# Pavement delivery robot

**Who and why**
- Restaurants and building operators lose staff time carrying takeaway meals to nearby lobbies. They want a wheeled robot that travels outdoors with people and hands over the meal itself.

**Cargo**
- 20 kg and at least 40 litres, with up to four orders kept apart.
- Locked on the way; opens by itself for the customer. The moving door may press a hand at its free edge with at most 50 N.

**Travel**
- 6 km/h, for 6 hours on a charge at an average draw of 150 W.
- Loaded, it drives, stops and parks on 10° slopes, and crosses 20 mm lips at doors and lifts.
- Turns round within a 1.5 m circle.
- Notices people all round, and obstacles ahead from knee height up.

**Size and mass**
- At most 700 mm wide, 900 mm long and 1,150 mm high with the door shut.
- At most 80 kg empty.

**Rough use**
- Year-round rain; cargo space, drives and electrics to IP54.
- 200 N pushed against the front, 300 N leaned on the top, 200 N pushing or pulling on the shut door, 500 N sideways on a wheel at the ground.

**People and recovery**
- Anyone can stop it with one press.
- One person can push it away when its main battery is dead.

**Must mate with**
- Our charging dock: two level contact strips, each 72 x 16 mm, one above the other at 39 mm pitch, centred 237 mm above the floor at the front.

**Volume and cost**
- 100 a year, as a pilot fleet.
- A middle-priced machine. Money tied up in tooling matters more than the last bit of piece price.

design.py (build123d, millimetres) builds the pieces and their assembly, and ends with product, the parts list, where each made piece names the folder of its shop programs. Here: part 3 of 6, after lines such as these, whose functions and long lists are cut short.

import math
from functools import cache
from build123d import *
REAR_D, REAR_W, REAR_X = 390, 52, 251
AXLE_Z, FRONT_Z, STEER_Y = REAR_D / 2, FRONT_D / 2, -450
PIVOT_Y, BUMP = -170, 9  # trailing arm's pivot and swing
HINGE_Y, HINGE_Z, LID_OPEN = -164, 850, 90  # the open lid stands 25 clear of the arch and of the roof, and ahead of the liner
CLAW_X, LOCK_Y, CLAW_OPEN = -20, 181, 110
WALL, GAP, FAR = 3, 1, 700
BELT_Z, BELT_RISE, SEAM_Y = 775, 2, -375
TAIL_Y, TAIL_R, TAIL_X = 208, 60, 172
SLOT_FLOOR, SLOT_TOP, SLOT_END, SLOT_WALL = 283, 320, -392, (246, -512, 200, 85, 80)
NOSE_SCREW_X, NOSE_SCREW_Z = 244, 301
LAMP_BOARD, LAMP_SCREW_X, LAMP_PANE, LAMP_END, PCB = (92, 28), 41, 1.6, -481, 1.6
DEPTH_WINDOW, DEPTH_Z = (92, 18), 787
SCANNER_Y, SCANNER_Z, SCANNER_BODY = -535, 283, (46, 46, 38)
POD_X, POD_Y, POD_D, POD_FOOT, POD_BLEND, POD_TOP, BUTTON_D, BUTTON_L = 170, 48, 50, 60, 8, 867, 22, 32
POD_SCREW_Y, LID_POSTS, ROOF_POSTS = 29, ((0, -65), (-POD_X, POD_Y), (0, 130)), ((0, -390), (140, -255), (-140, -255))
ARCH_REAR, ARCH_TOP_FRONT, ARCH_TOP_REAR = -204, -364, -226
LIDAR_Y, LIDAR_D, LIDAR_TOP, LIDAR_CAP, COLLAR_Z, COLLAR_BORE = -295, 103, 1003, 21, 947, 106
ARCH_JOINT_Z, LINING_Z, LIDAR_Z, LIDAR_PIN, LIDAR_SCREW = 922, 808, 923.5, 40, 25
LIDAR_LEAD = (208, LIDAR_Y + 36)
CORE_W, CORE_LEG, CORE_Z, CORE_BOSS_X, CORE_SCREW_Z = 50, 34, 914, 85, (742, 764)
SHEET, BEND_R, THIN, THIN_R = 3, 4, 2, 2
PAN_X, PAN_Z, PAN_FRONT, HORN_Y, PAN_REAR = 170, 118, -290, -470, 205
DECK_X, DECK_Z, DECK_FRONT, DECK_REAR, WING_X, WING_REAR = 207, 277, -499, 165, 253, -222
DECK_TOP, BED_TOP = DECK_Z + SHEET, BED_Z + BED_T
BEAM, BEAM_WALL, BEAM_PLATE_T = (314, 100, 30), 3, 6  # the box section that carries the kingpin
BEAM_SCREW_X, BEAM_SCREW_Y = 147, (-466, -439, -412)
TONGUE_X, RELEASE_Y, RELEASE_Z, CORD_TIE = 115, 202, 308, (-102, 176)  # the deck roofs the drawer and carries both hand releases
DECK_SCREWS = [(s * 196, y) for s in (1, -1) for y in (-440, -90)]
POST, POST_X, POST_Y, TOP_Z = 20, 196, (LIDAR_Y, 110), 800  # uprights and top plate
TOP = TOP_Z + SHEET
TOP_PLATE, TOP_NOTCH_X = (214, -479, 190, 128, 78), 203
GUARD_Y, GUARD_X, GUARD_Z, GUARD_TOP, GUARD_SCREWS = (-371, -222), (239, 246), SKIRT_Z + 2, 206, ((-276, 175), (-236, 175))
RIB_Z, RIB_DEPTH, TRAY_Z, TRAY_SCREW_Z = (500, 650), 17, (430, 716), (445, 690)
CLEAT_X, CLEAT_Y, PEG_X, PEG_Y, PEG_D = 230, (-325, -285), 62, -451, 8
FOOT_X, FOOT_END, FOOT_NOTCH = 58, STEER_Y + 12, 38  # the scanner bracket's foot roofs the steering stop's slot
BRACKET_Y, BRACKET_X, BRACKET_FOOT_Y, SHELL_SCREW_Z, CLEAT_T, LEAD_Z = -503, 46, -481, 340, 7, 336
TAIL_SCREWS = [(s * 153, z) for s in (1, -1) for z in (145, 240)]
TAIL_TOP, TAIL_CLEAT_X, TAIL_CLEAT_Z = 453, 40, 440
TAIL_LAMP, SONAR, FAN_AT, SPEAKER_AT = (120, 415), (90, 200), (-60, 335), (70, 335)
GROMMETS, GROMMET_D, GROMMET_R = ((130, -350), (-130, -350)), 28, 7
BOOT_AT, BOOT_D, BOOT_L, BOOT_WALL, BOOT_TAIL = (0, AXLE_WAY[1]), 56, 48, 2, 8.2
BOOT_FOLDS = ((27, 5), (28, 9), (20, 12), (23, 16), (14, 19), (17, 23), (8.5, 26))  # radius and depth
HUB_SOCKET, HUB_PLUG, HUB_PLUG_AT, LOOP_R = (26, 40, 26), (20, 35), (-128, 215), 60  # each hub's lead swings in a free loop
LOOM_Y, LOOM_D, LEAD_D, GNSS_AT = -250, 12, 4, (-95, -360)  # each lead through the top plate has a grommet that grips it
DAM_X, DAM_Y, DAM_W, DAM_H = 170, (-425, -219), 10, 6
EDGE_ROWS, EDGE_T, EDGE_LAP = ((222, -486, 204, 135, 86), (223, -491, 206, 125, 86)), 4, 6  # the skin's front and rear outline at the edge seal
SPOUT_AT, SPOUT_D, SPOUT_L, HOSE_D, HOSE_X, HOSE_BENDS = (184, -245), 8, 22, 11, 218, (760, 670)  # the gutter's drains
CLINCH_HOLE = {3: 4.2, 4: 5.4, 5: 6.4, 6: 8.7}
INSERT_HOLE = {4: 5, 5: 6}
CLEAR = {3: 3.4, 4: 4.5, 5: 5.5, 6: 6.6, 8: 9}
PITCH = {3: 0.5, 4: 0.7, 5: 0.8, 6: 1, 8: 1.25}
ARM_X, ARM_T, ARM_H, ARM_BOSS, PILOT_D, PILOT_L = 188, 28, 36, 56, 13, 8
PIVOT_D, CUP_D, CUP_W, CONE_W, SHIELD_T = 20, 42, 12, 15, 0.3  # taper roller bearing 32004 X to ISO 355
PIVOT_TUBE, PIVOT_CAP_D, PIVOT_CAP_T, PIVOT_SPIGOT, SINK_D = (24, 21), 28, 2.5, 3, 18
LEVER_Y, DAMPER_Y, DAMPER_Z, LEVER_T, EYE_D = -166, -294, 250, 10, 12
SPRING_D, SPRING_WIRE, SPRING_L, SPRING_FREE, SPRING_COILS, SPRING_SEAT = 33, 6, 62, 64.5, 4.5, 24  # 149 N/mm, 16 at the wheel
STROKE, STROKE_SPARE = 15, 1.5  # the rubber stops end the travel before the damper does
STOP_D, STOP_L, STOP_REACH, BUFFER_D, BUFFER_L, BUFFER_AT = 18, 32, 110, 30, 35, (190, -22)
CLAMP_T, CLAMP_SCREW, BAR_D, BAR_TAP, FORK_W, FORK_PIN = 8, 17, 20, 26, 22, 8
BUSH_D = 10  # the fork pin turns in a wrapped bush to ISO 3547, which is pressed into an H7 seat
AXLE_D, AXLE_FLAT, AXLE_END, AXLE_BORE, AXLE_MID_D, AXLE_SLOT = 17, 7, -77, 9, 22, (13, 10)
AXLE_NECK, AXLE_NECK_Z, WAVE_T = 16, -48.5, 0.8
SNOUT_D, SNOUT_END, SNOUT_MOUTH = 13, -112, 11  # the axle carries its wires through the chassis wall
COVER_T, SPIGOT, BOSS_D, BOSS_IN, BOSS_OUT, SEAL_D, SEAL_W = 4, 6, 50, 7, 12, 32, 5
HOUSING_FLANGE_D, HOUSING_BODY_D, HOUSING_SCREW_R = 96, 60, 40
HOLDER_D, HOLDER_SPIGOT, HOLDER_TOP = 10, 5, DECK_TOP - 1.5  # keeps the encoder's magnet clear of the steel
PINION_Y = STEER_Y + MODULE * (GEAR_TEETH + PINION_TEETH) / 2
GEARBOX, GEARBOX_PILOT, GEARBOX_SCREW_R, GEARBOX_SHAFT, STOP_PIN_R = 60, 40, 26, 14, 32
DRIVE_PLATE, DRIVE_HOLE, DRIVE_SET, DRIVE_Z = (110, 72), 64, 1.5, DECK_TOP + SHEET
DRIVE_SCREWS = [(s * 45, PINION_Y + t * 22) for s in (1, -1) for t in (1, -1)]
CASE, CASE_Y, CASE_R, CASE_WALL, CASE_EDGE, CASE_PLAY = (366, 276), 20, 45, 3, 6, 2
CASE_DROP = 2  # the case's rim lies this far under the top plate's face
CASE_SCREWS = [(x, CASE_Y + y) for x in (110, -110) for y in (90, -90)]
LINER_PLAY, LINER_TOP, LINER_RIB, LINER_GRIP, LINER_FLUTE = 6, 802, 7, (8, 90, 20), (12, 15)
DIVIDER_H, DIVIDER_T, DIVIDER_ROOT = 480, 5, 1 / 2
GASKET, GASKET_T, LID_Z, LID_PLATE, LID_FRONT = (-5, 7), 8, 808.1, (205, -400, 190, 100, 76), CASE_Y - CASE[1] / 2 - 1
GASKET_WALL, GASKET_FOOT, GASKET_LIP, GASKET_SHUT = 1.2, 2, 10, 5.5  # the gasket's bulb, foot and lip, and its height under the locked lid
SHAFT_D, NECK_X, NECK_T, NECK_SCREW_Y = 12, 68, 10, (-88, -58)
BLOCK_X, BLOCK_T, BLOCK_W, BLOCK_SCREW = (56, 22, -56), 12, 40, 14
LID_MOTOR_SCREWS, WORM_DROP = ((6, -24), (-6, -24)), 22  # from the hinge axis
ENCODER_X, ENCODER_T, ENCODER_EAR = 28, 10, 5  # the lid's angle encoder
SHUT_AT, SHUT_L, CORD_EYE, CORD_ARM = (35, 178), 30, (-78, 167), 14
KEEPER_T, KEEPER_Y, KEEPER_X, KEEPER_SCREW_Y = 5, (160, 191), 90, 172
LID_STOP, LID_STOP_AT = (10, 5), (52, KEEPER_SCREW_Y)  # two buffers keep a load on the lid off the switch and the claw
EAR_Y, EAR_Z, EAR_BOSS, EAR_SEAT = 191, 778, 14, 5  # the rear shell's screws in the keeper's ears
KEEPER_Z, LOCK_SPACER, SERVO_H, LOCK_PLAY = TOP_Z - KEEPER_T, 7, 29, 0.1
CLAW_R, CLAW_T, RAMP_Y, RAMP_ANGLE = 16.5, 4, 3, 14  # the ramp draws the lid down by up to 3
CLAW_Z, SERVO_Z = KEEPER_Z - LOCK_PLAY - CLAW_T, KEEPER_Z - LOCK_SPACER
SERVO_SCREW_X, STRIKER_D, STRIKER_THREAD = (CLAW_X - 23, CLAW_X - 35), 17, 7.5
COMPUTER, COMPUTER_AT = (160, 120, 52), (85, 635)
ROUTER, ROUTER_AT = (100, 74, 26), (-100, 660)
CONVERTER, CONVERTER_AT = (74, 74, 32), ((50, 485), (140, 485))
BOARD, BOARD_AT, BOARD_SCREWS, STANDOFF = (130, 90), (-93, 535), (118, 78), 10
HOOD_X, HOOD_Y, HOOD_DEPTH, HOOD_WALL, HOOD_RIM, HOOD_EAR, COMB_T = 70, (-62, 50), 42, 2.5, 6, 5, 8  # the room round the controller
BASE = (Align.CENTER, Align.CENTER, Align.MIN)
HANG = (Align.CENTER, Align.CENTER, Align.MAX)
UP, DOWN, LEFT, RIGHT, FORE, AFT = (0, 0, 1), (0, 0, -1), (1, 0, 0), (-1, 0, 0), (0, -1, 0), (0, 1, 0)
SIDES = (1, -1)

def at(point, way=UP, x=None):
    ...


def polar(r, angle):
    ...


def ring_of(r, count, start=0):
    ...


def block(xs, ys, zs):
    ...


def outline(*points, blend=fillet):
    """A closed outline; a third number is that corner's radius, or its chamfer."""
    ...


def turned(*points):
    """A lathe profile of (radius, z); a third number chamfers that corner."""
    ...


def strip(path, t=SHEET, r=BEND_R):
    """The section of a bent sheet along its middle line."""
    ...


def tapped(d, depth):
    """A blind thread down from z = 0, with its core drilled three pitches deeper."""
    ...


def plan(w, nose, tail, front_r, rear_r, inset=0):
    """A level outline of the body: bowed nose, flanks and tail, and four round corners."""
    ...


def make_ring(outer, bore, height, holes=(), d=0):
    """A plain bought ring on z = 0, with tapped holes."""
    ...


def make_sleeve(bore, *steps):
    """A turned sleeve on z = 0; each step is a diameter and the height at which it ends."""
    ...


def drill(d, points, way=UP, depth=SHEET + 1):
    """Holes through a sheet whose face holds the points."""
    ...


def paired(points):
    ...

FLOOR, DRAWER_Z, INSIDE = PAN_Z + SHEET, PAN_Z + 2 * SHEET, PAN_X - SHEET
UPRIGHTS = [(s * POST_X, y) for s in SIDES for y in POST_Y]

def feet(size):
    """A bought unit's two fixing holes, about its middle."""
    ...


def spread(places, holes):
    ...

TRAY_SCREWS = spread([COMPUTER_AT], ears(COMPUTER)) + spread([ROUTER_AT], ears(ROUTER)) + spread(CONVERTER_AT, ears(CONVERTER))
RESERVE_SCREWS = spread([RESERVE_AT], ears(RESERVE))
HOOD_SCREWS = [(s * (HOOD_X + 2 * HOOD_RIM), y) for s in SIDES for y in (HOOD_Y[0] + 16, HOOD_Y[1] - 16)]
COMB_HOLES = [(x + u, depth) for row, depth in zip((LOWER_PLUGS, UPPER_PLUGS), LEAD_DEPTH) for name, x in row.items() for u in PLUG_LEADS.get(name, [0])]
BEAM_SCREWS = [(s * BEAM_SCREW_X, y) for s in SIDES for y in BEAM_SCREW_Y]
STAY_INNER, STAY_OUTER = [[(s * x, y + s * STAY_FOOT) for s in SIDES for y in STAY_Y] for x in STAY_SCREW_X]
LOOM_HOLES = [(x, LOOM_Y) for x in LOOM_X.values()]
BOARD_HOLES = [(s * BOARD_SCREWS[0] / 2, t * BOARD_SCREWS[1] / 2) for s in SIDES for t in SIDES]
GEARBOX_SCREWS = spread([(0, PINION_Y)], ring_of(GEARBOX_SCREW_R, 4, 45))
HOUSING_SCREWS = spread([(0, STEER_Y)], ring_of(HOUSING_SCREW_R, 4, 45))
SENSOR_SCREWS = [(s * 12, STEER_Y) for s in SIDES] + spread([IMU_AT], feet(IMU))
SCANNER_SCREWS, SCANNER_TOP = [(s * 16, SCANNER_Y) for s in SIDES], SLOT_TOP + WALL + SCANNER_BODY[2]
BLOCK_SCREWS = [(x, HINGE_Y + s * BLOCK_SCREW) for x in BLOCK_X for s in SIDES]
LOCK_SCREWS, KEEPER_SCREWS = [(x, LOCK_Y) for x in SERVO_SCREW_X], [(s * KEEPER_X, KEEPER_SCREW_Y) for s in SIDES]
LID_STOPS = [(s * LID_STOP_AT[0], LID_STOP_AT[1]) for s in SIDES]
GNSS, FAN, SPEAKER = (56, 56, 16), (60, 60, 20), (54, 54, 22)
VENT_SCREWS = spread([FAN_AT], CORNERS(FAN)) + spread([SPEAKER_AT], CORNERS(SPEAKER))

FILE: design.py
def make_steering_beam():
    """Takes a kerb's blow from the kingpin housing to the pan's walls; z = 0 lies on the bed."""
    length, w, h = BEAM
    with BuildPart() as beam:
        with BuildSketch(Plane.YZ):
            with Locations((0, h / 2)):
                Rectangle(w, h)
                Rectangle(w - 2 * BEAM_WALL, h - 2 * BEAM_WALL, mode=Mode.SUBTRACT)
        extrude(amount=length / 2, both=True)
        Hole(HOUSING_BODY_D / 2 + 0.1, h)
        drill(CLEAR[6], [(x, y - STEER_Y, 0) for x, y in HOUSING_SCREWS + BEAM_SCREWS])
        drill(11, [(x, y - STEER_Y, h) for x, y in HOUSING_SCREWS])  # the driver's way
    return beam.part


def make_beam_plate():
    """Lies in the beam's end and takes its three screws."""
    with BuildPart() as plate:
        with BuildSketch():
            with Locations((0, BEAM_SCREW_Y[1])):
                RectangleRounded(20, BEAM_SCREW_Y[2] - BEAM_SCREW_Y[0] + 17, 2)
        extrude(amount=BEAM_PLATE_T)
        drill(6, [(0, y, 0) for y in BEAM_SCREW_Y], depth=BEAM_PLATE_T)
    return plate.part


def stop_slot(width):
    """The arc in which the steering's stop pin runs."""
    with BuildSketch() as slot:
        with Locations((0, STEER_Y)):
            SlotArc(Edge.make_circle(STOP_PIN_R, start_angle=178, end_angle=362), width)
    return slot.sketch


def make_deck():
    face, z = SLOT_END + WALL, DECK_Z + SHEET / 2
    turn, tongue = face + SHEET + BEND_R, RELEASE_Y - SHEET - BEND_R - 2
    half = [(75, DECK_FRONT, 10), (110, HORN_Y, 10), (DECK_X, HORN_Y, 12), (DECK_X, turn + 2, 4), (WING_X, turn + 2), (WING_X, WING_REAR, 8),
            (DECK_X, WING_REAR, 4), (DECK_X, DECK_REAR, 25), (TONGUE_X, DECK_REAR, 5), (TONGUE_X, tongue, 8)]
    with BuildPart() as deck:
        with BuildSketch(Plane.XY.offset(DECK_Z)):
            add(outline(*half, *[(-p[0], *p[1:]) for p in half[::-1]]))
            add(stop_slot(10), mode=Mode.SUBTRACT)
        extrude(amount=SHEET, dir=UP)
        for s in SIDES:
            with BuildSketch(Plane.YZ.offset(s * (WING_X - 11))):
                add(strip([(turn + 5, z), (face + SHEET / 2, z), (face + SHEET / 2, NOSE_SCREW_Z + 12)]))
            extrude(amount=11, both=True)
        with BuildSketch(Plane.YZ):  # for the brake release
            add(strip([(tongue - 3, z), (RELEASE_Y - SHEET / 2, z), (RELEASE_Y - SHEET / 2, RELEASE_Z + 20)]))
        extrude(amount=20, both=True)
        drill(BUTTON_D + 0.4, [(0, RELEASE_Y, RELEASE_Z)], AFT)
        drill(CLINCH_HOLE[5], paired([(NOSE_SCREW_X, face, NOSE_SCREW_Z)]), FORE)
        drill(CLEAR[8], paired([(*BUFFER_AT, DECK_TOP)]))
        for d, points in ((DRIVE_HOLE, [(0, PINION_Y)]), (GROMMET_D, GROMMETS), (CLINCH_HOLE[6], CASE_SCREWS), (CLEAR[3], [*SENSOR_SCREWS, CORD_TIE]),
                          (HOLDER_D + 4, [(0, STEER_Y)]), (CLINCH_HOLE[4], RESERVE_SCREWS), (HOSE_D + 0.5, [(s * HOSE_X, SPOUT_AT[1]) for s in SIDES]),
                          (CLINCH_HOLE[5], DRIVE_SCREWS + STAY_INNER + [(s * BRACKET_X, BRACKET_FOOT_Y) for s in SIDES]),
                          (CLEAR[5], DECK_SCREWS + STAY_OUTER + UPRIGHTS + [(s * CLEAT_X, y) for s in SIDES for y in CLEAT_Y])):
            drill(d, [(*p, DECK_TOP) for p in points])
    return deck.part


def make_drive_plate():
    """Carries the steering drive; it slides on its slots to set the gears' backlash, and lifts off with the pinion."""
    with BuildPart() as plate:
        with BuildSketch(Plane.XY.offset(DECK_TOP)):
            with Locations((0, PINION_Y)):
                RectangleRounded(*DRIVE_PLATE, 6)
            with Locations(*DRIVE_SCREWS):
                SlotCenterToCenter(2 * DRIVE_SET, CLEAR[5], rotation=90, mode=Mode.SUBTRACT)
        extrude(amount=SHEET)
        drill(GEARBOX_PILOT + 0.3, [(0, PINION_Y, DRIVE_Z)])
        drill(CLEAR[5], [(*p, DRIVE_Z) for p in GEARBOX_SCREWS])
    return plate.part


def post_section():
    """20 x 20 profile with four 6 mm slots."""
    h = POST / 2
    with BuildSketch() as section:
        RectangleRounded(POST, POST, 1.5)
        Circle((5 - PITCH[5]) / 2, mode=Mode.SUBTRACT)
        slot = [(h + 1, 3.1), (h - 1.8, 3.1), (h - 1.8, 5.5), (h - 3.4, 5.5), (h - 6.1, 2.8)]
        with PolarLocations(0, 4):
            add(outline(*slot, *[(u, -v) for u, v in slot[::-1]]), mode=Mode.SUBTRACT)
    return section.sketch


def make_upright():
    with BuildPart() as upright:
        with BuildSketch():
            add(post_section())
        extrude(amount=TOP_Z - DECK_TOP)
        with Locations((0, 0, 0), (0, 0, TOP_Z - DECK_TOP)):
            Hole(2.5, 16)
    return upright.part


def make_cross_bar():
    with BuildPart() as bar:
        Cylinder(BAR_D / 2, 2 * INSIDE)
        with Locations(*[at((0, 0, s * INSIDE), (0, 0, s)) for s in SIDES]):
            add(tapped(8, BAR_TAP), mode=Mode.SUBTRACT)
            Hole(PILOT_D / 2, PILOT_L - SHEET + 1)
            with Locations((0, 0, SHEET - PILOT_L - 1)):  # the drill's point
                Cone(3, PILOT_D / 2 - 0.15, 2, align=HANG, mode=Mode.SUBTRACT)
    return bar.part


def cargo_plan(grow=0):
    with BuildSketch() as sketch:
        RectangleRounded(CASE[0] + 2 * grow, CASE[1] + 2 * grow, CASE_R + grow)
    return sketch.face()


def top_plan(inset=0):
    """The top plate's outline, notched for the arch."""
    with BuildSketch() as sketch:
        add(Face(plan(*TOP_PLATE, inset)))
        with Locations(*[(s * (TOP_NOTCH_X + 20), LIDAR_Y - 4) for s in SIDES]):
            RectangleRounded(40 + 2 * inset, 196 + 2 * inset, 3 + inset, mode=Mode.SUBTRACT)
    return sketch.face()


def make_top_plate():
    with BuildPart() as plate:
        with BuildSketch(Plane.XY.offset(TOP_Z)):
            add(top_plan())
            add(Pos(0, CASE_Y) * cargo_plan(CASE_PLAY), mode=Mode.SUBTRACT)
            with Locations((0, LOCK_Y + 10)):  # for the striker
                RectangleRounded(STRIKER_D + 3, 40, 8, mode=Mode.SUBTRACT)
            with Locations(*[(s * TOP_NOTCH_X, LIDAR_Y + t * (CORE_LEG / 2 + 5.3)) for s in SIDES for t in SIDES]):  # the arch core stands on these lugs
                RectangleRounded(15, 10, 1.5)
        extrude(amount=SHEET, dir=UP)
        for d, points in ((CLEAR[5], (*UPRIGHTS, *ROOF_POSTS)), (CLEAR[4], BLOCK_SCREWS + KEEPER_SCREWS + LID_STOPS + spread([GNSS_AT], feet(GNSS))),
                          (SPOUT_D, [(s * SPOUT_AT[0], SPOUT_AT[1]) for s in SIDES]), (LOOM_D, LOOM_HOLES), (CLEAR[8], [SHUT_AT]),
                          (PEG_D + 0.8, [(s * PEG_X, PEG_Y) for s in SIDES])):
            drill(d, [(*p, TOP) for p in points])
    return plate.part


def make_tray():
    """Drawn lying; x and y are the robot's x and z."""
    with BuildPart() as tray:
        with BuildSketch():
            with Locations((0, sum(TRAY_Z) / 2)):
                RectangleRounded(2 * POST_X + POST, TRAY_Z[1] - TRAY_Z[0], 6)
            for place, size in ((COMPUTER_AT, COMPUTER), (ROUTER_AT, ROUTER), *((p, CONVERTER) for p in CONVERTER_AT)):
                with Locations(place):
                    RectangleRounded(size[0] - 20, size[1] - 20, 12, mode=Mode.SUBTRACT)
        extrude(amount=-SHEET)
        drill(CLEAR[5], [(s * POST_X, z, 0) for s in SIDES for z in TRAY_SCREW_Z])
        drill(CLINCH_HOLE[4], [(*p, 0) for p in TRAY_SCREWS + spread([BOARD_AT], HOOD_SCREWS)])
        drill(CLINCH_HOLE[3], [(*p, 0) for p in spread([BOARD_AT], BOARD_HOLES)])
    return tray.part


def make_tail_cover():
    """The battery hatch, with grilles for the fan and the speaker. Drawn lying; x and y are the robot's x and z."""
    with BuildPart() as cover:
        with BuildSketch():
            with Locations((0, (PAN_Z + TAIL_TOP) / 2)):
                RectangleRounded(2 * (TAIL_X - GAP), TAIL_TOP - PAN_Z, 6)
            with Locations(FAN_AT, SPEAKER_AT):
                with GridLocations(0, 7, 1, 5):
                    SlotOverall(40, 3.5, mode=Mode.SUBTRACT)
        extrude(amount=-THIN)
        drill(CLEAR[5], [(*p, 0) for p in TAIL_SCREWS] + paired([(TAIL_CLEAT_X, TAIL_CLEAT_Z, 0)]))
        drill(CLEAR[3], [(*p, 0) for p in VENT_SCREWS])
        drill(BUTTON_D + 0.4, paired([(*TAIL_LAMP, 0), (*SONAR, 0)]))
        drill(BUTTON_D + 6, [(0, RELEASE_Z, 0)])
    return cover.part


def hood_plan(grow=0):
    """The room round the body controller, which is open below."""
    x, (low, high) = HOOD_X + grow, HOOD_Y
    return outline((-x, low), (x, low), (x, high + grow, 4 + grow), (-x, high + grow, 4 + grow))


def make_hood():
    """Shuts the body controller in. Its ears stand on the tray, and its rim squeezes the gasket by a third."""
    with BuildPart() as hood:
        extrude(hood_plan(HOOD_WALL), amount=HOOD_DEPTH + HOOD_WALL)
        fillet(hood.edges().group_by(Axis.Z)[-1].filter_by(lambda edge: edge.center().Y > HOOD_Y[0] + 1), 2)
        with BuildSketch():
            add(hood_plan(HOOD_RIM))
            with Locations(*HOOD_SCREWS):
                RectangleRounded(2 * HOOD_RIM + 4, 14, 2)
        extrude(amount=HOOD_EAR)
        extrude(hood_plan(), amount=HOOD_DEPTH, mode=Mode.SUBTRACT)
        extrude(hood_plan(HOOD_RIM + 0.5), amount=2, mode=Mode.SUBTRACT)
        drill(CLEAR[4], [(*p, 0) for p in HOOD_SCREWS], depth=HOOD_EAR)
    return hood.part


def make_hood_gasket():
    with BuildPart() as gasket:
        with BuildSketch():
            add(hood_plan(HOOD_RIM))
            add(hood_plan(), mode=Mode.SUBTRACT)
        extrude(amount=3)
    return gasket.part


COMB = (2 * HOOD_X + 1, HOOD_DEPTH + 1)


def make_cable_comb():
    """Plugs the hood from below and grips each lead; it is slit to the holes with a knife."""
    with BuildPart() as comb:
        with BuildSketch():
            Rectangle(*COMB, align=(Align.CENTER, Align.MIN))
            with Locations(*COMB_HOLES):
                Circle(LEAD_D / 2, mode=Mode.SUBTRACT)
        extrude(amount=COMB_T)
    return comb.part


def make_rain_dam():
    """A closed ring, which keeps the gutter's water from the leads and screws under the roof."""
    with BuildPart() as dam:
        with BuildSketch():
            for inset, mode in ((0, Mode.ADD), (DAM_W, Mode.SUBTRACT)):
                x, front, rear = DAM_X - inset, (DAM_Y[0] + inset, 70 - inset), (DAM_Y[1] - inset, 25 - inset)
                add(outline((-x, *front), (x, *front), (x, *rear), (-x, *rear)), mode=mode)
        extrude(amount=DAM_H)
    return dam.part


def make_edge_seal():
    """The gutter's rim. Bonded on the top plate, it lies against the skin all round, so that what the seams above let in leaves by the drains."""
    with BuildSketch() as reliefs:
        with Locations(*[(TOP_NOTCH_X + 20, y) for y in (SEAM_Y + 2, ARCH_REAR - 2)]):  # the arch's end walls
            Rectangle(38, 6)
        with Locations((POST_X + (POST + SHEET) / 2, LIDAR_Y)):
            Rectangle(SHEET + GAP, CORE_W + GAP)
        with Locations(LIDAR_LEAD):
            Circle(2.5)
        with Locations(*[(POST_X, y) for y in POST_Y]):
            Circle(5)
        with Locations((TOP_NOTCH_X + 25, POST_Y[1] + 4)):  # the rear rib
            Rectangle(40, 19)
        mirror(about=Plane.YZ)
        add(Face.make_rect(2 * (KEEPER_X + EAR_BOSS), 60, Plane((0, EAR_Y, 0))) - Face(plan(*EDGE_ROWS[1], WALL + 2.5)))  # the rear cleat
        with Locations((0, LOCK_Y + 2)):
            SlotOverall(STRIKER_D + 7, STRIKER_D + 3, rotation=90)
    with BuildPart() as seal:
        with BuildSketch():
            for row, s in zip(EDGE_ROWS, SIDES):
                add(Face(plan(*row, WALL)) & Face.make_rect(FAR, FAR, Plane((0, SEAM_Y - s * FAR / 2, 0))))
            add(top_plan(EDGE_LAP), mode=Mode.SUBTRACT)
            with Locations((0, LOCK_Y)):  # a collar round the striker's way
                RectangleRounded(STRIKER_D + 17, 29, 8)
            add(reliefs.sketch, mode=Mode.SUBTRACT)
        extrude(amount=EDGE_T, dir=UP)
    return seal.part


def make_drain_spout():
    """Bedded in sealant; its flange lies on the top plate, which is z = 0."""
    r = SPOUT_D / 2 - 0.1
    with BuildPart() as spout:
        with BuildSketch(Plane.XZ):
            add(turned((r - 0.4, -SPOUT_L), (r, -SPOUT_L), (r, 0), (r + 2, 0), (r + 2, 0.4), (r - 0.4, 0.4)))
        revolve(axis=Axis.Z)
    return spout.part


def make_drain_hose():
    """From a spout in the top plate, through the deck and the splash guard, into the open."""
    with BuildPart() as hose:
        with BuildLine(Plane.XZ) as way:
            FilletPolyline((SPOUT_AT[0], TOP_Z - 2), (SPOUT_AT[0], HOSE_BENDS[0]), (HOSE_X, HOSE_BENDS[1]), (HOSE_X, GUARD_Z - 3), radius=80)
        with BuildSketch(Plane(way.line @ 0, z_dir=way.line % 0)):
            Circle(HOSE_D / 2)
            Circle(SPOUT_D / 2 - 0.25, mode=Mode.SUBTRACT)
        sweep()
    return hose.part


def foot_notch():
    """Room for the steering encoder."""
    r = FOOT_NOTCH / 2
    return outline((-r, STEER_Y - r, r - 1), (r, STEER_Y - r, r - 1), (r, FOOT_END + 1), (-r, FOOT_END + 1))

def make_bracket_shim():
    """Lifts the scanner bracket clear of the stop pin."""
    x, front = FOOT_X, BRACKET_Y + SHEET + BEND_R
    with BuildPart() as shim:
        with BuildSketch(Plane.XY.offset(DECK_TOP)):
            add(outline((-x, front, 3), (x, front, 3), (x, FOOT_END, 3), (-x, FOOT_END, 3)))
            add([stop_slot(11), foot_notch()], mode=Mode.SUBTRACT)
        extrude(amount=SHEET)
        drill(CLEAR[5], paired([(BRACKET_X, BRACKET_FOOT_Y, DECK_TOP)]))
    return shim.part


def make_scanner_bracket():
    y, top, foot = BRACKET_Y + SHEET / 2, SCANNER_TOP + SHEET / 2, DECK_TOP + 1.5 * SHEET
    with BuildPart() as bracket:
        with BuildSketch(Plane.YZ):
            add(strip([(FOOT_END, foot), (y, foot), (y, top), (SCANNER_Y - 18, top)]))
        extrude(amount=FOOT_X, both=True)
        extrude(foot_notch(), amount=FAR, mode=Mode.SUBTRACT)
        add([block(sorted((s * 28, s * FAR)), (-FAR, 0), (SHELL_SCREW_Z + 12, FAR)) for s in SIDES], mode=Mode.SUBTRACT)
        drill(CLEAR[5], paired([(BRACKET_X, BRACKET_FOOT_Y, foot)]))
        drill(CLINCH_HOLE[5], paired([(BRACKET_X, BRACKET_Y, SHELL_SCREW_Z)]), FORE)
        drill(CLEAR[3], [(*p, SCANNER_TOP) for p in SCANNER_SCREWS])
        drill(LOOM_D, [(0, BRACKET_Y, LEAD_Z)], FORE)
    return bracket.part


def make_arch_core():
    x = POST_X + POST / 2 + SHEET / 2
    half = [(x, CORE_SCREW_Z[0] - 12), (x, 812), (186, 880), (140, CORE_Z)]
    with BuildPart() as core:
        with BuildSketch(Plane.XZ):
            add(strip(half + [(-u, v) for u, v in half[::-1]]))
        extrude(amount=CORE_W / 2, both=True)
        add([block((-FAR, FAR), sorted((s * CORE_LEG / 2, s * CORE_W)), (0, TOP)) for s in SIDES], mode=Mode.SUBTRACT)  # shoulders, which set the lidar's height
        drill(CLEAR[5], paired([(x, 0, z) for z in CORE_SCREW_Z]), LEFT)
        drill(CLEAR[5], paired([(LIDAR_SCREW, 0, CORE_Z)]))
        drill(CLEAR[4], paired([(CORE_BOSS_X, 0, CORE_Z)]))
    return core.part


def make_lidar_seat():
    with BuildPart() as seat:
        Cylinder(LIDAR_D / 2 - 3, LIDAR_Z - CORE_Z - SHEET / 2, align=BASE)
        drill(CLEAR[5], paired([(LIDAR_SCREW, 0, 0)]), depth=10)
        drill(3.98, paired([(LIDAR_PIN, 0, 0)]), depth=10)
    return seat.part


# ======== Suspension
ARM_L, LEVER = -PIVOT_Y, (LEVER_Y - PIVOT_Y, DAMPER_Z - AXLE_Z)
LEVER_ROOT, PIVOT_BORE, PIVOT_SHOULDER = LEVER[1] - 17, CUP_D - 0.02, 36  # N7 for two cups


def make_trailing_arm():
    """The pivot is the origin; x runs to the axle and y up."""
    h, boss, seat, end, (u, v) = ARM_H / 2, ARM_BOSS / 2, -AXLE_FLAT + 0.3, ARM_L + CLAMP_SCREW + 10, LEVER
    with BuildPart() as arm:
        with BuildSketch():
            add(outline((-boss, -boss, 26), (24, -boss, 15), (40, -h, 15), (ARM_L - 44, -h, 7), (ARM_L - 32, seat, 7), (end, seat, 1), (end, h, 5),
                        (34, h, 12), (u + 9, v + 10, 9), (u - 8, v + 10, 9), (-boss, 8, 40)))
            with Locations((ARM_L, -10)):  # the axle's seat
                SlotOverall(AXLE_NECK + 20, AXLE_NECK, rotation=90, mode=Mode.SUBTRACT)
            with Locations((82, 0)):
                SlotOverall(76, 16, mode=Mode.SUBTRACT)
        extrude(amount=ARM_T / 2, both=True)
        add([block((-FAR, FAR), (LEVER_ROOT, FAR), sorted((s * LEVER_T / 2, s * ARM_T))) for s in SIDES], mode=Mode.SUBTRACT)
        Hole(PIVOT_SHOULDER / 2)
        drill(PIVOT_BORE, [(0, 0, s * ARM_T / 2) for s in SIDES], depth=12)
        with Locations(LEVER):
            Hole(BUSH_D / 2)
        drill(8, [(ARM_L + s * CLAMP_SCREW, 0, 0) for s in SIDES], AFT, ARM_H)
    return arm.part


def make_axle_clamp():
    with BuildPart() as clamp:
        with BuildSketch():
            RectangleRounded(ARM_T, 2 * CLAMP_SCREW + 24, 4)
        extrude(amount=-CLAMP_T)
        drill(CLEAR[8], [(0, s * CLAMP_SCREW, 0) for s in SIDES], depth=CLAMP_T)
    return clamp.part


CONE_X = ARM_T / 2 + CONE_W - CUP_W  # the cones' back faces, from the arm's middle
PIVOT_END, SLEEVE_X, EYE_W = ARM_X + CONE_X + SHIELD_T, PAN_X - PILOT_L, 8
PIVOT_SHAFT_END = PIVOT_END - PIVOT_SPIGOT - 0.5
EYE_END, DAMPER_L = ARM_X + EYE_W / 2 + 0.1, LEVER_Y - DAMPER_Y
SPRING_Z = DAMPER_L - SPRING_SEAT - SPRING_L


def make_pivot_shaft():
    """Runs through both walls of the pan, so that a wheel's tilting moment loads no screwed joint."""
    r = PIVOT_D / 2 - 0.01
    with BuildPart() as shaft:
        with BuildSketch(Plane.XZ):
            add(turned((0, -PIVOT_SHAFT_END), (r, -PIVOT_SHAFT_END, 1), (r, PIVOT_SHAFT_END, 1), (0, PIVOT_SHAFT_END)))
        revolve(axis=Axis.Z)
        with Locations(*[at((0, 0, s * PIVOT_SHAFT_END), (0, 0, s)) for s in SIDES]):
            add(tapped(8, BAR_TAP), mode=Mode.SUBTRACT)
    return shaft.part


def make_pivot_cap():
    """Clamps the two cones on their spacer, which sets their preload."""
    r = PIVOT_D / 2 - 0.05
    with BuildPart() as cap:
        with BuildSketch(Plane.XZ):
            add(turned((0, -PIVOT_SPIGOT), (r, -PIVOT_SPIGOT, 0.5), (r, 0), (PIVOT_CAP_D / 2, 0), (PIVOT_CAP_D / 2, PIVOT_CAP_T), (0, PIVOT_CAP_T)))
        revolve(axis=Axis.Z)
        with Locations((0, 0, PIVOT_CAP_T)):
            CounterSinkHole(CLEAR[8] / 2, SINK_D / 2, counter_sink_angle=90)
    return cap.part


def make_taper_ring(cup):
    """The cup, or the cone with its rollers; z = 0 is the cone's back face."""
    r, bore, face = CUP_D / 2, PIVOT_D / 2, CONE_W - CUP_W
    race = [(r - 4.5, CONE_W), (r - 1.5, face)]
    with BuildPart() as ring:
        with BuildSketch(Plane.XZ):
            add(turned(*race, (r, face), (r, CONE_W)) if cup else turned(*[(u - 0.05, z) for u, z in race], (bore + 6, 0), (bore, 0), (bore, CONE_W)))
        revolve(axis=Axis.Z)
    return ring.part


def make_pivot_shield():
    """Clamped on a cone's back; its rim runs on the cup and keeps the grease in."""
    r, rim = CUP_D / 2 - 0.5, CONE_W - CUP_W
    with BuildPart() as shield:
        with BuildSketch(Plane.XZ):
            add(turned((PIVOT_D / 2, -SHIELD_T), (r, -SHIELD_T), (r, rim), (r - SHIELD_T, rim), (r - SHIELD_T, 0), (PIVOT_D / 2, 0)))
        revolve(axis=Axis.Z)
    return shield.part


def make_damper_sleeve():
    return make_sleeve(8.5, (PILOT_D - 0.04, PILOT_L), (20, ARM_X - EYE_W / 2 - 0.1 - SLEEVE_X), (EYE_D - 0.05, EYE_END - SLEEVE_X))


def make_spring():
    return make_ring(SPRING_D, SPRING_D - 2 * SPRING_WIRE, SPRING_L)


def make_damper_body():
    """Its eye is the origin, and z runs to the rod's fork. The eye is a ball with two flats, which passes through the spring nut."""
    top = 70 + STROKE_SPARE
    with BuildPart() as damper:
        Sphere(9, rotation=(0, 90, 0))
        Box(EYE_W, 20, 20, mode=Mode.INTERSECT)
        Box(EYE_W, 14, 15, align=BASE)
        with BuildSketch(Plane.XZ):
            add(turned((0, 14), (10, 14, 1), (10, 78, 1), (4.05, 78), (4.05, top), (7.5, top), (7.5, top - 5 - STROKE), (0, top - 5 - STROKE)))
        revolve(axis=Axis.Z)
        drill(EYE_D, [(0, 0, 0)], LEFT, EYE_W)
    return damper.part


def make_damper_rod():
    seat = DAMPER_L - SPRING_SEAT
    with BuildPart() as rod:
        with BuildSketch(Plane.XZ):
            add(turned((0, 65), (7.45, 65), (7.45, 70), (4, 70), (4, seat - 4), (10.3, seat - 4), (10.3, seat), (SPRING_D / 2, seat), (SPRING_D / 2, seat + 3), (0, seat + 3)))
        revolve(axis=Axis.Z)
        with BuildSketch(Plane.YZ):
            add(outline((-9, seat + 2), (9, seat + 2), (9, DAMPER_L + 9, 8), (-9, DAMPER_L + 9, 8)))
        extrude(amount=FORK_W / 2, both=True)
        add(block((-LEVER_T / 2 - 0.2, LEVER_T / 2 + 0.2), (-10, 10), (seat + 7, FAR)), mode=Mode.SUBTRACT)
        drill(FORK_PIN, [(0, 0, DAMPER_L)], LEFT, FORK_W)
    return rod.part


def make_buffer():
    with BuildPart() as buffer:
        Cylinder(BUFFER_D / 2, BUFFER_L, align=BASE)
        Hole(4, 12)
    return buffer.part


def make_spring_nut():
    """KM4, to ISO 2982."""
    with BuildPart() as nut:
        add(make_ring(32, 20, 6))
        with PolarLocations(16, 4, 45):
            Box(4, 4, 6, align=BASE, mode=Mode.SUBTRACT)
    return nut.part


CLIP_Z = -FORK_W - 0.9


def make_fork_pin():
    r = FORK_PIN / 2 - 0.02
    with BuildPart() as pin:
        with BuildSketch(Plane.XZ):
            add(turned((0, 2), (6, 2, 0.5), (6, 0), (r, 0), (r, CLIP_Z + 0.75), (3, CLIP_Z + 0.75), (3, CLIP_Z), (r, CLIP_Z), (r, CLIP_Z - 2, 0.5), (0, CLIP_Z - 2)))
        revolve(axis=Axis.Z)
    return pin.part


# ======== Cargo box, lid and lock
def liner_plan(grow=0):
    """A flute stiffens the front wall and passes the open lid's striker."""
    x, y = (side / 2 - LINER_PLAY + grow for side in CASE)
    r, floor, depth = CASE_R - LINER_PLAY + grow, LINER_FLUTE[0] - grow * math.tan(math.pi / 8), LINER_FLUTE[1]
    half = [(floor, depth - y, 10 - grow), (floor + depth, -y, 14 + grow), (x, -y, r), (x, y, r)]
    return outline(*half, *[(-p[0], *p[1:]) for p in half[::-1]])


def bin_body(shape, height, inset=0, ribs=0):
    """A closed bin on z = 0, or its room; two floor ribs of that height bridge the case's screws."""
    with BuildPart() as bin_:
        extrude(Pos(0, 0, inset) * shape(-inset), amount=height - 2 * inset, dir=UP)
        fillet(bin_.edges().filter_by(Plane.XY), CASE_EDGE - inset)
        if ribs:
            with BuildSketch(Plane.XZ):
                with Locations(*{(x, inset - 1) for x, _ in CASE_SCREWS}):
                    Trapezoid(38 + 0.8 * inset, ribs + 1, 45, align=(Align.CENTER, Align.MIN))
            extrude(amount=FAR, both=True, mode=Mode.SUBTRACT)
            ends = bin_.edges().filter_by(Axis.X).filter_by_position(Axis.Z, inset + ribs, inset + ribs)
            fillet(ends, 4 - inset)
    return bin_.part


CASE_H, CASE_SPARE, MOUTH = TOP - CASE_DROP - DECK_TOP, 15, 5
LINER_Z = DECK_TOP + CASE_WALL
LINER_H = LINER_TOP - LINER_Z


def make_cargo_case():
    """Moulded too tall and routed to height, so that its rim lies within the top plate and has room to grow under the gasket when warm."""
    with BuildPart() as case:
        add(bin_body(cargo_plan, CASE_H + CASE_SPARE))
        add(bin_body(cargo_plan, CASE_H + CASE_SPARE, CASE_WALL), mode=Mode.SUBTRACT)
        split(bisect_by=Plane.XY.offset(CASE_H), keep=Keep.BOTTOM)
        drill(10, [(x, y - CASE_Y, 0) for x, y in CASE_SCREWS], depth=5)
    return case.part


def liner_mouth():
    """It leaves a ledge at each side to lift the liner by."""
    x, (y0, y1, ledge) = CASE[0] / 2 - LINER_PLAY, LINER_GRIP
    with BuildSketch() as mouth:
        add(liner_plan(-MOUTH))
        with PolarLocations(0, 2):
            add(outline((x, y0), (x, y1), (x - ledge, y1 - 10, 7), (x - ledge, y0 + 10, 7)), mode=Mode.SUBTRACT)
        fillet([v for v in mouth.vertices() if abs(v.X) > x - MOUTH - 0.1 and abs(v.Y) < y1], 7)
    return mouth.face()


def make_cargo_liner():
    with BuildPart() as liner:
        add(bin_body(liner_plan, LINER_H, 0, LINER_RIB))
        add(bin_body(liner_plan, LINER_H, WALL, LINER_RIB), mode=Mode.SUBTRACT)
        extrude(Pos(0, 0, LINER_H) * liner_mouth(), amount=5, dir=DOWN, mode=Mode.SUBTRACT)
    return liner.part


def make_divider(k):
    """Across (0) or along (1); the two are halved into each other."""
    w = CASE[k] / 2 - LINER_PLAY - MOUTH - 1
    front = k * LINER_FLUTE[1] - w
    with BuildPart() as divider:
        with BuildSketch():
            add(outline((front, 0, 8), (w, 0, 8), (w, DIVIDER_H, 8), (front, DIVIDER_H, 8)))
            with Locations((0, DIVIDER_H * DIVIDER_ROOT)):
                Rectangle(DIVIDER_T + 0.3, FAR, align=(Align.CENTER, Align.MIN if k else Align.MAX), mode=Mode.SUBTRACT)
            if not k:
                with Locations(*{(x, 0) for x, _ in CASE_SCREWS}):  # over the liner's ribs
                    RectangleRounded(42, 2 * LINER_RIB + 4, 4, mode=Mode.SUBTRACT)
        extrude(amount=DIVIDER_T / 2, both=True)
    return divider.part


def make_gasket():
    """Its solid foot is bonded to the top plate and roofs the gap round the case, whose wall slides on its lip.
    Its soft bulb is round when free, and is drawn as the locked lid flattens it."""
    wall, flat = CASE[0] / 2, math.pi / 2 * (GASKET_T - GASKET_SHUT)
    bulb, foot, lip = wall + GASKET[0] + GASKET_T / 2, wall + GASKET[1], wall + CASE_PLAY / 2
    with BuildPart() as gasket:
        with BuildSketch(Plane.XZ):
            with Locations((bulb, GASKET_SHUT / 2)):
                SlotCenterToCenter(flat, GASKET_SHUT)
                SlotCenterToCenter(flat, GASKET_SHUT - 2 * GASKET_WALL, mode=Mode.SUBTRACT)
            add(outline((bulb, 0), (lip - GASKET_WALL / 2, 0), (wall - 0.3, -GASKET_LIP), (wall + 0.7, -GASKET_LIP), (lip + GASKET_WALL / 2, 0),
                        (foot, 0), (foot, GASKET_FOOT), (wall, GASKET_FOOT), (bulb, GASKET_WALL)))
        sweep(path=cargo_plan().outer_wire())
    return gasket.part


POD_SCREWS = [(POD_X - 6, POD_Y + s * POD_SCREW_Y) for s in SIDES]
NECK_SCREWS = [(s * NECK_X, y) for s in SIDES for y in NECK_SCREW_Y]


def make_lid_plate():
    with BuildPart() as plate:
        with BuildSketch(Plane.XY.offset(LID_Z)):
            add(Face(plan(*LID_PLATE)))
            add(outline((-FAR, -FAR), (FAR, -FAR), (FAR, LID_FRONT), (-FAR, LID_FRONT)), mode=Mode.SUBTRACT)
            fillet([v for v in vertices() if v.Y < LID_FRONT + 1], 12)
        extrude(amount=THIN, dir=UP)
        drill(CLEAR[4], [(*p, LID_Z) for p in POD_SCREWS + NECK_SCREWS])
        drill(CLEAR[5], [(*p, LID_Z) for p in (*LID_POSTS, (0, LOCK_Y))])
    return plate.part


def make_gooseneck():
    """The hinge is the origin; x runs aft and y up. The neck dips under the roof's edge."""
    foot, low, front, end = LID_Z + THIN - HINGE_Z, TOP + 1 - HINGE_Z, LID_FRONT - HINGE_Y, NECK_SCREW_Y[1] - HINGE_Y + 10
    with BuildPart() as neck:
        with BuildSketch():
            add(outline((-12, 12, 11), (12, 12, 11), (12, -32, 6), (30, -32, 8), (46, -16, 8), (end, -19, 5), (end, foot),
                        (front - 7, foot), (front - 9, low, 3), (-3, low, 10), (-12, -6, 12)))
        extrude(amount=NECK_T / 2, both=True)
        Hole(SHAFT_D / 2)
        drill(5, [(0, 12, 0)], AFT, 8)
        drill(4, [(y - HINGE_Y, foot, 0) for y in NECK_SCREW_Y], AFT, 25)
    return neck.part


def make_hinge_block():
    w, low = BLOCK_W / 2, TOP - HINGE_Z
    with BuildPart() as bearing:
        with BuildSketch():
            add(outline((-w, low), (w, low), (w, -16, 15), (11, 13, 12), (-11, 13, 12), (-w, -16, 15)))
        extrude(amount=BLOCK_T / 2, both=True)
        Hole(SHAFT_D / 2 + 0.05)
        with Locations(*LID_MOTOR_SCREWS):
            Hole(CLEAR[4] / 2)
        with Locations(*[at((s * BLOCK_SCREW, low, 0), FORE) for s in SIDES]):
            add(tapped(4, 11), mode=Mode.SUBTRACT)
    return bearing.part


SHAFT_FLATS, SHAFT_END, LID_MOTOR_W = (NECK_X, -21, -NECK_X, ENCODER_X + ENCODER_T + 5), NECK_X + 9, 32


def make_lid_shaft():
    r = SHAFT_D / 2 - 0.02
    with BuildPart() as shaft:
        with BuildSketch(Plane.XZ):
            add(turned((0, -SHAFT_END), (r, -SHAFT_END, 1), (r, SHAFT_END, 1), (0, SHAFT_END)))
        revolve(axis=Axis.Z)
        add([block((-r, r), (5, r + 1), (z - 5, z + 5)) for z in SHAFT_FLATS], mode=Mode.SUBTRACT)
    return shaft.part


NECK_Z, STRIKER_NECK = (CLAW_Z - LOCK_PLAY, KEEPER_Z + 1), 6
CORD_HOLE = polar(CORD_ARM, CLAW_OPEN / 2 - 90)


def make_striker():
    """The claw's rim runs in its neck and bears on the flat of its head."""
    r, neck, (low, high) = STRIKER_D / 2, STRIKER_NECK / 2, NECK_Z
    with BuildPart() as striker:
        with BuildSketch(Plane.XZ):
            add(turned((0, low - 4), (r, low - 4, 1.5), (r, low), (neck, low), (neck, high), (r, high), (r, LID_Z, 0.5), (0, LID_Z)))
        revolve(axis=Axis.Z)
        with Locations((0, 0, LID_Z)):
            add(tapped(5, STRIKER_THREAD), mode=Mode.SUBTRACT)
    return striker.part


def make_lock_keeper():
    """Its ears hold the rear shell."""
    z, y, root, ear, notch = KEEPER_Z + KEEPER_T / 2, EAR_Y - KEEPER_T / 2, EAR_Y - 3 * KEEPER_T, 9, STRIKER_D / 2 + 1.5
    half = [(KEEPER_X + ear, KEEPER_Y[0], 3), (KEEPER_X + ear, root), (KEEPER_X - ear - KEEPER_T, root), (KEEPER_X - ear - KEEPER_T, KEEPER_Y[1], 2),
            (notch, KEEPER_Y[1], 2), (notch, LOCK_Y - notch, 8)]
    with BuildPart() as keeper:
        with BuildSketch(Plane.XY.offset(KEEPER_Z)):
            add(outline(*half, *[(-p[0], *p[1:]) for p in half[::-1]]))
            with Locations((CLAW_X, LOCK_Y + 10)):  # the claw's screw slides in from behind
                SlotCenterToCenter(20, 8, rotation=90, mode=Mode.SUBTRACT)
        extrude(amount=KEEPER_T, dir=UP)
        for s in SIDES:
            with BuildSketch(Plane.YZ.offset(s * KEEPER_X)):
                add(strip([(root - 3, z), (y, z), (y, EAR_Z - ear)], KEEPER_T, 1.5 * KEEPER_T))
            extrude(amount=ear, both=True)
        for d, points in ((CLEAR[8], [SHUT_AT]), (4, [*KEEPER_SCREWS, *LID_STOPS, *LOCK_SCREWS, CORD_EYE])):
            drill(d, [(*p, TOP_Z) for p in points], UP, KEEPER_T)
        drill(5, paired([(KEEPER_X, EAR_Y, EAR_Z)]), AFT, KEEPER_T)
    return keeper.part


def make_claw():
    """A cam: the striker passes through its notch, and the ramp under its rim draws the lid on to the gasket. A cord opens it without power."""
    w = STRIKER_D / 2 + 2
    with BuildPart() as claw:
        with BuildSketch():
            Circle(CLAW_R)
            with Locations(Rot(0, 0, CLAW_OPEN) * Pos(-CLAW_X, w)):
                SlotCenterToCenter(2 * w, 2 * w, rotation=90, mode=Mode.SUBTRACT)
            fillet([v for v in vertices() if abs(Vector(v).length - CLAW_R) < 0.01 and v.Y > 1], 1)
            with Locations(CORD_HOLE):
                Circle(5)
                Circle(1.5, mode=Mode.SUBTRACT)
            Rectangle(5.2, 5.2, mode=Mode.SUBTRACT)
        extrude(amount=CLAW_T)
        with BuildSketch(Plane.YZ):
            add(outline((RAMP_Y, 0), (RAMP_Y + CLAW_R, 0), (RAMP_Y + CLAW_R, CLAW_R * math.tan(math.radians(RAMP_ANGLE)))))
        extrude(amount=CLAW_R, both=True, mode=Mode.SUBTRACT)
    return claw.part


def make_board(size, holes):
    with BuildPart() as board:
        Box(*size, PCB, align=BASE)
        drill(3.2, [(*p, 0) for p in holes])
    return board.part


LAMP_HOLES = [(s * LAMP_SCREW_X, 0) for s in SIDES]


# ======== Bought parts
HEADS = {"ISO4762": {3: (5.5, 3), 4: (7, 4), 5: (8.5, 5), 6: (10, 6), 8: (13, 8)},
         "ISO7380": {3: (5.7, 1.65), 4: (7.6, 2.2), 5: (9.5, 2.75), 6: (10.5, 3.3), 8: (14, 4.4)},
         "TAPPING": {2.9: (5.5, 2.4), 3.9: (7.4, 3.2)}}
CLINCH_BODY, WASHER_BORE = {4: (7.9, 2), 5: (8.7, 2), 6: (11, 4)}, {5: 5.3, 8: 8.4}
SPANNER, LOCK_NUT = {4: 7, 5: 8, 8: 13, 16: 24}, {4: (3.2, 5), 5: (4.7, 6.2), 8: (6.8, 9.2)}
BEARINGS = {6203: (17, 24.4, 40, 12), 6005: (25, 32, 47, 12), 6001: (12, 17.1, 28, 8)}
HARDWARE = {
    "Bed screw": "ISO7380 M6x12", "Bed nut": "CLINCH M6", "Bumper nut": "CLINCH M5", "Housing screw": "ISO4762 M6x16", "Column screw": "ISO7380 M6x30",
    "Beam screw": "ISO7380 M6x16", "Column set screw": "ISO4026 M6x12",
    "Axle set screw": "ISO4026 M8x10", "Hub screw": "ISO7380 M6x12", "Cap screw": "TAPPING 3.9x16", "Kingpin nut": "ISO4035 M16x1.5",
    "Stop pin": "ISO2338 8x36",  # hardened, to ISO 8734
    "Drive screw": "ISO7380 M5x10", "Drive washer": "ISO7089 M5", "Drive nut": "CLINCH M5",
    "Pinion screw": "ISO4026 M5x6", "Gearbox screw": "ISO4762 M5x12", "Sensor screw": "ISO7380 M3x8", "Steering magnet": "MAGNET 6x3", "Flap magnet": "MAGNET 8x3",
    "Guard screw": "ISO7380 M5x10", "Guard nut": "CLINCH M5", "Sill screw": "ISO7380 M5x8", "Sill nut": "CLINCH M5",
    "Hatch screw": "ISO7380 M5x10", "Hatch nut": "CLINCH M5", "Guide screw": "ISO4762 M6x12", "Power stud": "STUD M4x12", "Power nut": "ISO10511 M4",
    "Battery stud": "STUD M5x15", "Battery nut": "ISO10511 M5", "Deck screw": "ISO7380 M5x10", "Deck nut": "CLINCH M5",
    "Foot screw": "ISO7380 M5x20", "Top screw": "ISO7380 M5x16", "Tray screw": "ISO7380 M5x8", "Unit screw": "ISO7380 M4x10", "Unit nut": "CLINCH M4",
    "Standoff": "STANDOFF M3x10", "Board screw": "ISO7380 M3x6", "Antenna screw": "ISO7380 M4x10", "Hood screw": "ISO7380 M4x12", "Switch nut": "ISO4035 M8x1",
    "Pivot screw": "ISO10642 M8x25", "Damper screw": "ISO7380 M8x50", "Damper washer": "ISO7089 M8", "Fork clip": "DIN6799 6", "Buffer screw": "ISO7380 M8x16",
    "Stop screw": "ISO7380 M8x45", "Stop nut": "ISO10511 M8", "Clamp screw": "ISO4762 M8x30", "Liner screw": "ISO7380 M5x50", "Liner nut": "CLINCH M5",
    "Carrier screw": "ISO4762 M5x10", "Brake screw": "ISO4762 M4x12", "Encoder screw": "ISO4762 M3x8", "Ring screw": "ISO7380 M4x10", "Cover screw": "ISO4762 M4x12",
    "Cover O-ring": "ORING 180x2", "Rim screw": "ISO4762 M6x12", "Post screw": "ISO4762 M5x12", "Disc screw": "ISO7380 M5x10",
    "Case screw": "ISO7380 M6x16", "Case nut": "CLINCH M6", "Block screw": "ISO7380 M4x12", "Lid motor screw": "ISO4762 M4x25", "Shaft screw": "ISO4026 M5x6",
    "Neck screw": "ISO7380 M4x12", "Pod screw": "ISO7380 M4x10", "Pod insert": "INSERT M4x8", "Dome screw": "ISO7380 M5x12", "Dome insert": "INSERT M5x8",
    "Striker screw": "ISO7380 M5x8", "Lock screw": "ISO4762 M4x40", "Claw screw": "ISO7380 M3x6", "Keeper screw": "ISO7380 M4x8", "Ear screw": "ISO7380 M5x10",
    "Core screw": "ISO7380 M5x8", "Lidar screw": "ISO7380 M5x20", "Lidar pin": "ISO2338 4x12", "Arch screw": "ISO7380 M4x12", "Arch insert": "INSERT M4x8",
    "Rib screw": "ISO7380 M5x8", "Skirt screw": "ISO7380 M5x12", "Skirt insert": "INSERT M5x8", "Bracket screw": "ISO7380 M5x12", "Bracket nut": "CLINCH M5",
    "Scanner screw": "ISO7380 M3x8", "Shell screw": "ISO7380 M5x12", "Shell nut": "CLINCH M5", "Depth screw": "ISO7380 M3x8",
    "Nose screw": "ISO7380 M5x10", "Nose nut": "CLINCH M5", "Bar screw": "ISO4762 M4x8", "Lamp screw": "TAPPING 2.9x9.5", "Camera screw": "TAPPING 2.9x9.5",
    "Stay screw": "ISO7380 M5x12", "Stay nut": "CLINCH M5", "Connector screw": "ISO7380 M4x10",
    "Tail screw": "ISO7380 M5x10", "Tail nut": "CLINCH M5", "Tail insert": "INSERT M5x8", "Vent screw": "ISO7380 M3x8"}


@cache
def make_standard(name):
    """A standard part, to its catalogue sizes."""
    kind, size = name.split()
    d, length = [*map(float, size.lstrip("M").split("x")), 0][:2]
    with BuildPart() as part:
        if kind in HEADS:
            head, high = HEADS[kind][d]
            with BuildSketch(Plane.XZ):
                top = [(head / 2, high, high / 10)] if kind == "ISO4762" else [(head / 2, high / 4), (head * 0.42, high * 0.65), (head * 0.27, high)]
                add(turned((0, -length), (d / 2, -length, d / 10), (d / 2, 0), (head / 2, 0), *top, (0, high)))
            revolve(axis=Axis.Z)
            with BuildSketch(Plane.XY.offset(high)):
                RegularPolygon(head * (0.28 if kind == "ISO4762" else 0.22), 6)
            extrude(amount=-0.55 * high, mode=Mode.SUBTRACT)
        elif kind == "ISO10642":
            with BuildSketch(Plane.XZ):
                add(turned((0, -length), (d / 2, -length, d / 10), (d / 2, -0.62 * d), (1.12 * d, 0), (0, 0)))
            revolve(axis=Axis.Z)
            with BuildSketch():
                RegularPolygon(0.36 * d, 6)
            extrude(amount=-0.4 * d, mode=Mode.SUBTRACT)
        elif kind == "ISO4026":
            Cylinder(d / 2, length, align=HANG)
        elif kind in ("ISO2338", "MAGNET", "STUD"):
            Cylinder(d / 2, length, align=BASE)
        elif kind == "DIN6799":
            Cylinder(d, 0.7, align=BASE)
            Hole(d / 2)
            add(block((0, d), (-0.44 * d, 0.44 * d), (0, 1)), mode=Mode.SUBTRACT)
        elif kind == "ORING":
            Torus((d + length) / 2 + 1, length / 2)
        else:
            if kind == "CLINCH":
                Cylinder(CLINCH_BODY[d][0] / 2, CLINCH_BODY[d][1], align=BASE)
                Cylinder(CLINCH_HOLE[d] / 2, 0.9, align=HANG)
            elif kind == "INSERT":
                Cylinder(INSERT_HOLE[d] / 2, length, align=HANG)
            elif kind == "STANDOFF":
                Cylinder(CLINCH_HOLE[d] / 2, length, align=BASE)
            elif kind == "ISO7089":
                Cylinder(d, d / 5, align=BASE)
            else:
                with BuildSketch():
                    RegularPolygon(SPANNER[d] / 2, 6, major_radius=False)
                extrude(amount=d / 2 if kind == "ISO4035" else LOCK_NUT[d][0])
                if kind == "ISO10511":
                    Cylinder(0.47 * SPANNER[d], LOCK_NUT[d][1], align=BASE)
            Hole((WASHER_BORE[d] if kind == "ISO7089" else d) / 2)
    return part.part


def hardware(name):
    return make_standard(HARDWARE[name])


def make_bearing(number, outer):
    bore, race, outside, width = BEARINGS[number]
    return make_ring(outside, race + 0.1, width) if outer else make_ring(race, bore, width)


def make_shaft_seal():
    with BuildPart() as seal:
        with BuildSketch(Plane.XZ):
            add(turned((AXLE_D / 2, 2), (13, 1), (13, 0), (SEAL_D / 2, 0), (SEAL_D / 2, SEAL_W), (AXLE_D / 2 + 2, SEAL_W), (AXLE_D / 2, 3)))
        revolve(axis=Axis.Z)
    return seal.part


def make_t_nut():
    """z = 0 is the profile's face, and the slot runs along y. A sprung ball on the slot's floor keeps the nut where it is put."""
    half = [(2.9, -0.5), (2.9, -1.8), (5, -1.8), (5, -3.6), (3.4, -5.2)]
    with BuildPart() as nut:
        with BuildSketch(Plane.XZ):
            Polygon(*half, *[(-u, v) for u, v in half[::-1]])
        extrude(amount=8, both=True)
        Hole(2.5)
        with Locations((0, 5.5, -4.6)):
            Sphere(1.5)
    return nut.part


def make_grommet(d, bore, lip):
    r = d / 2
    with BuildPart() as grommet:
        with BuildSketch(Plane.XZ):
            add(turned((bore / 2, -1.5), (r + lip, -1.5), (r + lip, 0), (r, 0), (r, SHEET), (r + 2, SHEET), (r + 2, SHEET + 1.5), (bore / 2, SHEET + 1.5)))
        revolve(axis=Axis.Z)
    return grommet.part


def make_boot():
    """A bellows from the pan's wall to the axle's snout, whose tail keeps the wires off the bore's mouth. z = 0 is the wall's outer face, and x points down."""
    r, droop, (neck, end), start = BOOT_D / 2, BOOT_AT[1] - AXLE_Z, BOOT_FOLDS[-1], BOOT_FOLDS[0][1]
    mouth, bore, tail = PAN_X - REAR_X - SNOUT_END, BOOT_FOLDS[0][0] - BOOT_WALL, BOOT_TAIL / 2
    with BuildPart() as sleeve:
        with BuildSketch(Plane.XZ):
            add(turned((SNOUT_D / 2, end), (neck, end), (neck, mouth + 2), (tail + 1, BOOT_L), (tail, BOOT_L), (tail, mouth), (SNOUT_D / 2, mouth)))
        revolve(axis=Axis.Z)
    with BuildPart() as boot:
        for inset, mode in ((0, Mode.ADD), (BOOT_WALL, Mode.SUBTRACT)):
            for radius, z in BOOT_FOLDS:
                with BuildSketch(Plane((droop * (z - start) / (end - start), 0, z))):
                    Circle(radius - inset)
            loft(ruled=True, mode=mode)
        with BuildSketch(Plane.XZ):
            add(turned((bore, -1.5), (r + 1, -1.5), (r + 1, 0), (r, 0), (r, SHEET), (r + 3, SHEET), (r + 3, start), (bore, start)))
        revolve(axis=Axis.Z)
        with Locations((droop, 0, 0)):
            add(sleeve.part)
    return boot.part


def make_hub_connector():
    """A keyed socket on z = 0, with its plug in it."""
    with BuildPart() as connector:
        add(make_unit(HUB_SOCKET, feet(HUB_SOCKET)))
        with Locations((0, 0, HUB_SOCKET[2])):
            Cylinder(HUB_PLUG[0] / 2, HUB_PLUG[1], align=BASE)
            Cylinder(HUB_PLUG[0] / 2 + 2, 12, align=BASE)
        chamfer(connector.edges().sort_by(Axis.Z)[-1], 3)
    return connector.part


def make_deck_grommet(bores):
    with BuildPart() as grommet:
        add(make_grommet(GROMMET_D, 0, 2))
        for d, place in zip(bores, ring_of(GROMMET_R, 4)):
            with Locations(place):
                Hole(d / 2)
    return grommet.part


def make_ring_lug():
    with BuildPart() as lug:
        Cylinder(6, 1, align=BASE)
        add(block((0, 12), (-2, 2), (0, 1)))
        with Locations(at((10, 0, 3), LEFT)):
            Cylinder(2.8, 8, align=BASE)
        Hole(2.15)
    return lug.part


def make_cord_eye():
    with BuildPart() as eye:
        Cylinder(2, KEEPER_T - 1, align=BASE)
        Cylinder(4, 2.5, align=HANG)
        with Locations(at((0, 0, -7.5), LEFT)):
            Torus(5, 1.5)
    return eye.part


def make_lid_stop():
    """z = 0 lies on the top plate; its stud goes through into the lock keeper."""
    with BuildPart() as stop:
        Cylinder(LID_STOP[0] / 2, LID_STOP[1], align=BASE)
        Cylinder(2, SHEET + KEEPER_T, align=HANG)
        chamfer(stop.edges().sort_by(Axis.Z)[0], 0.4)
    return stop.part


def make_cover_glass():
    with BuildPart() as glass:
        with BuildSketch():
            SlotOverall(DEPTH_WINDOW[0] - 6.2, DEPTH_WINDOW[1] - 0.2)
        extrude(amount=2)
    return glass.part
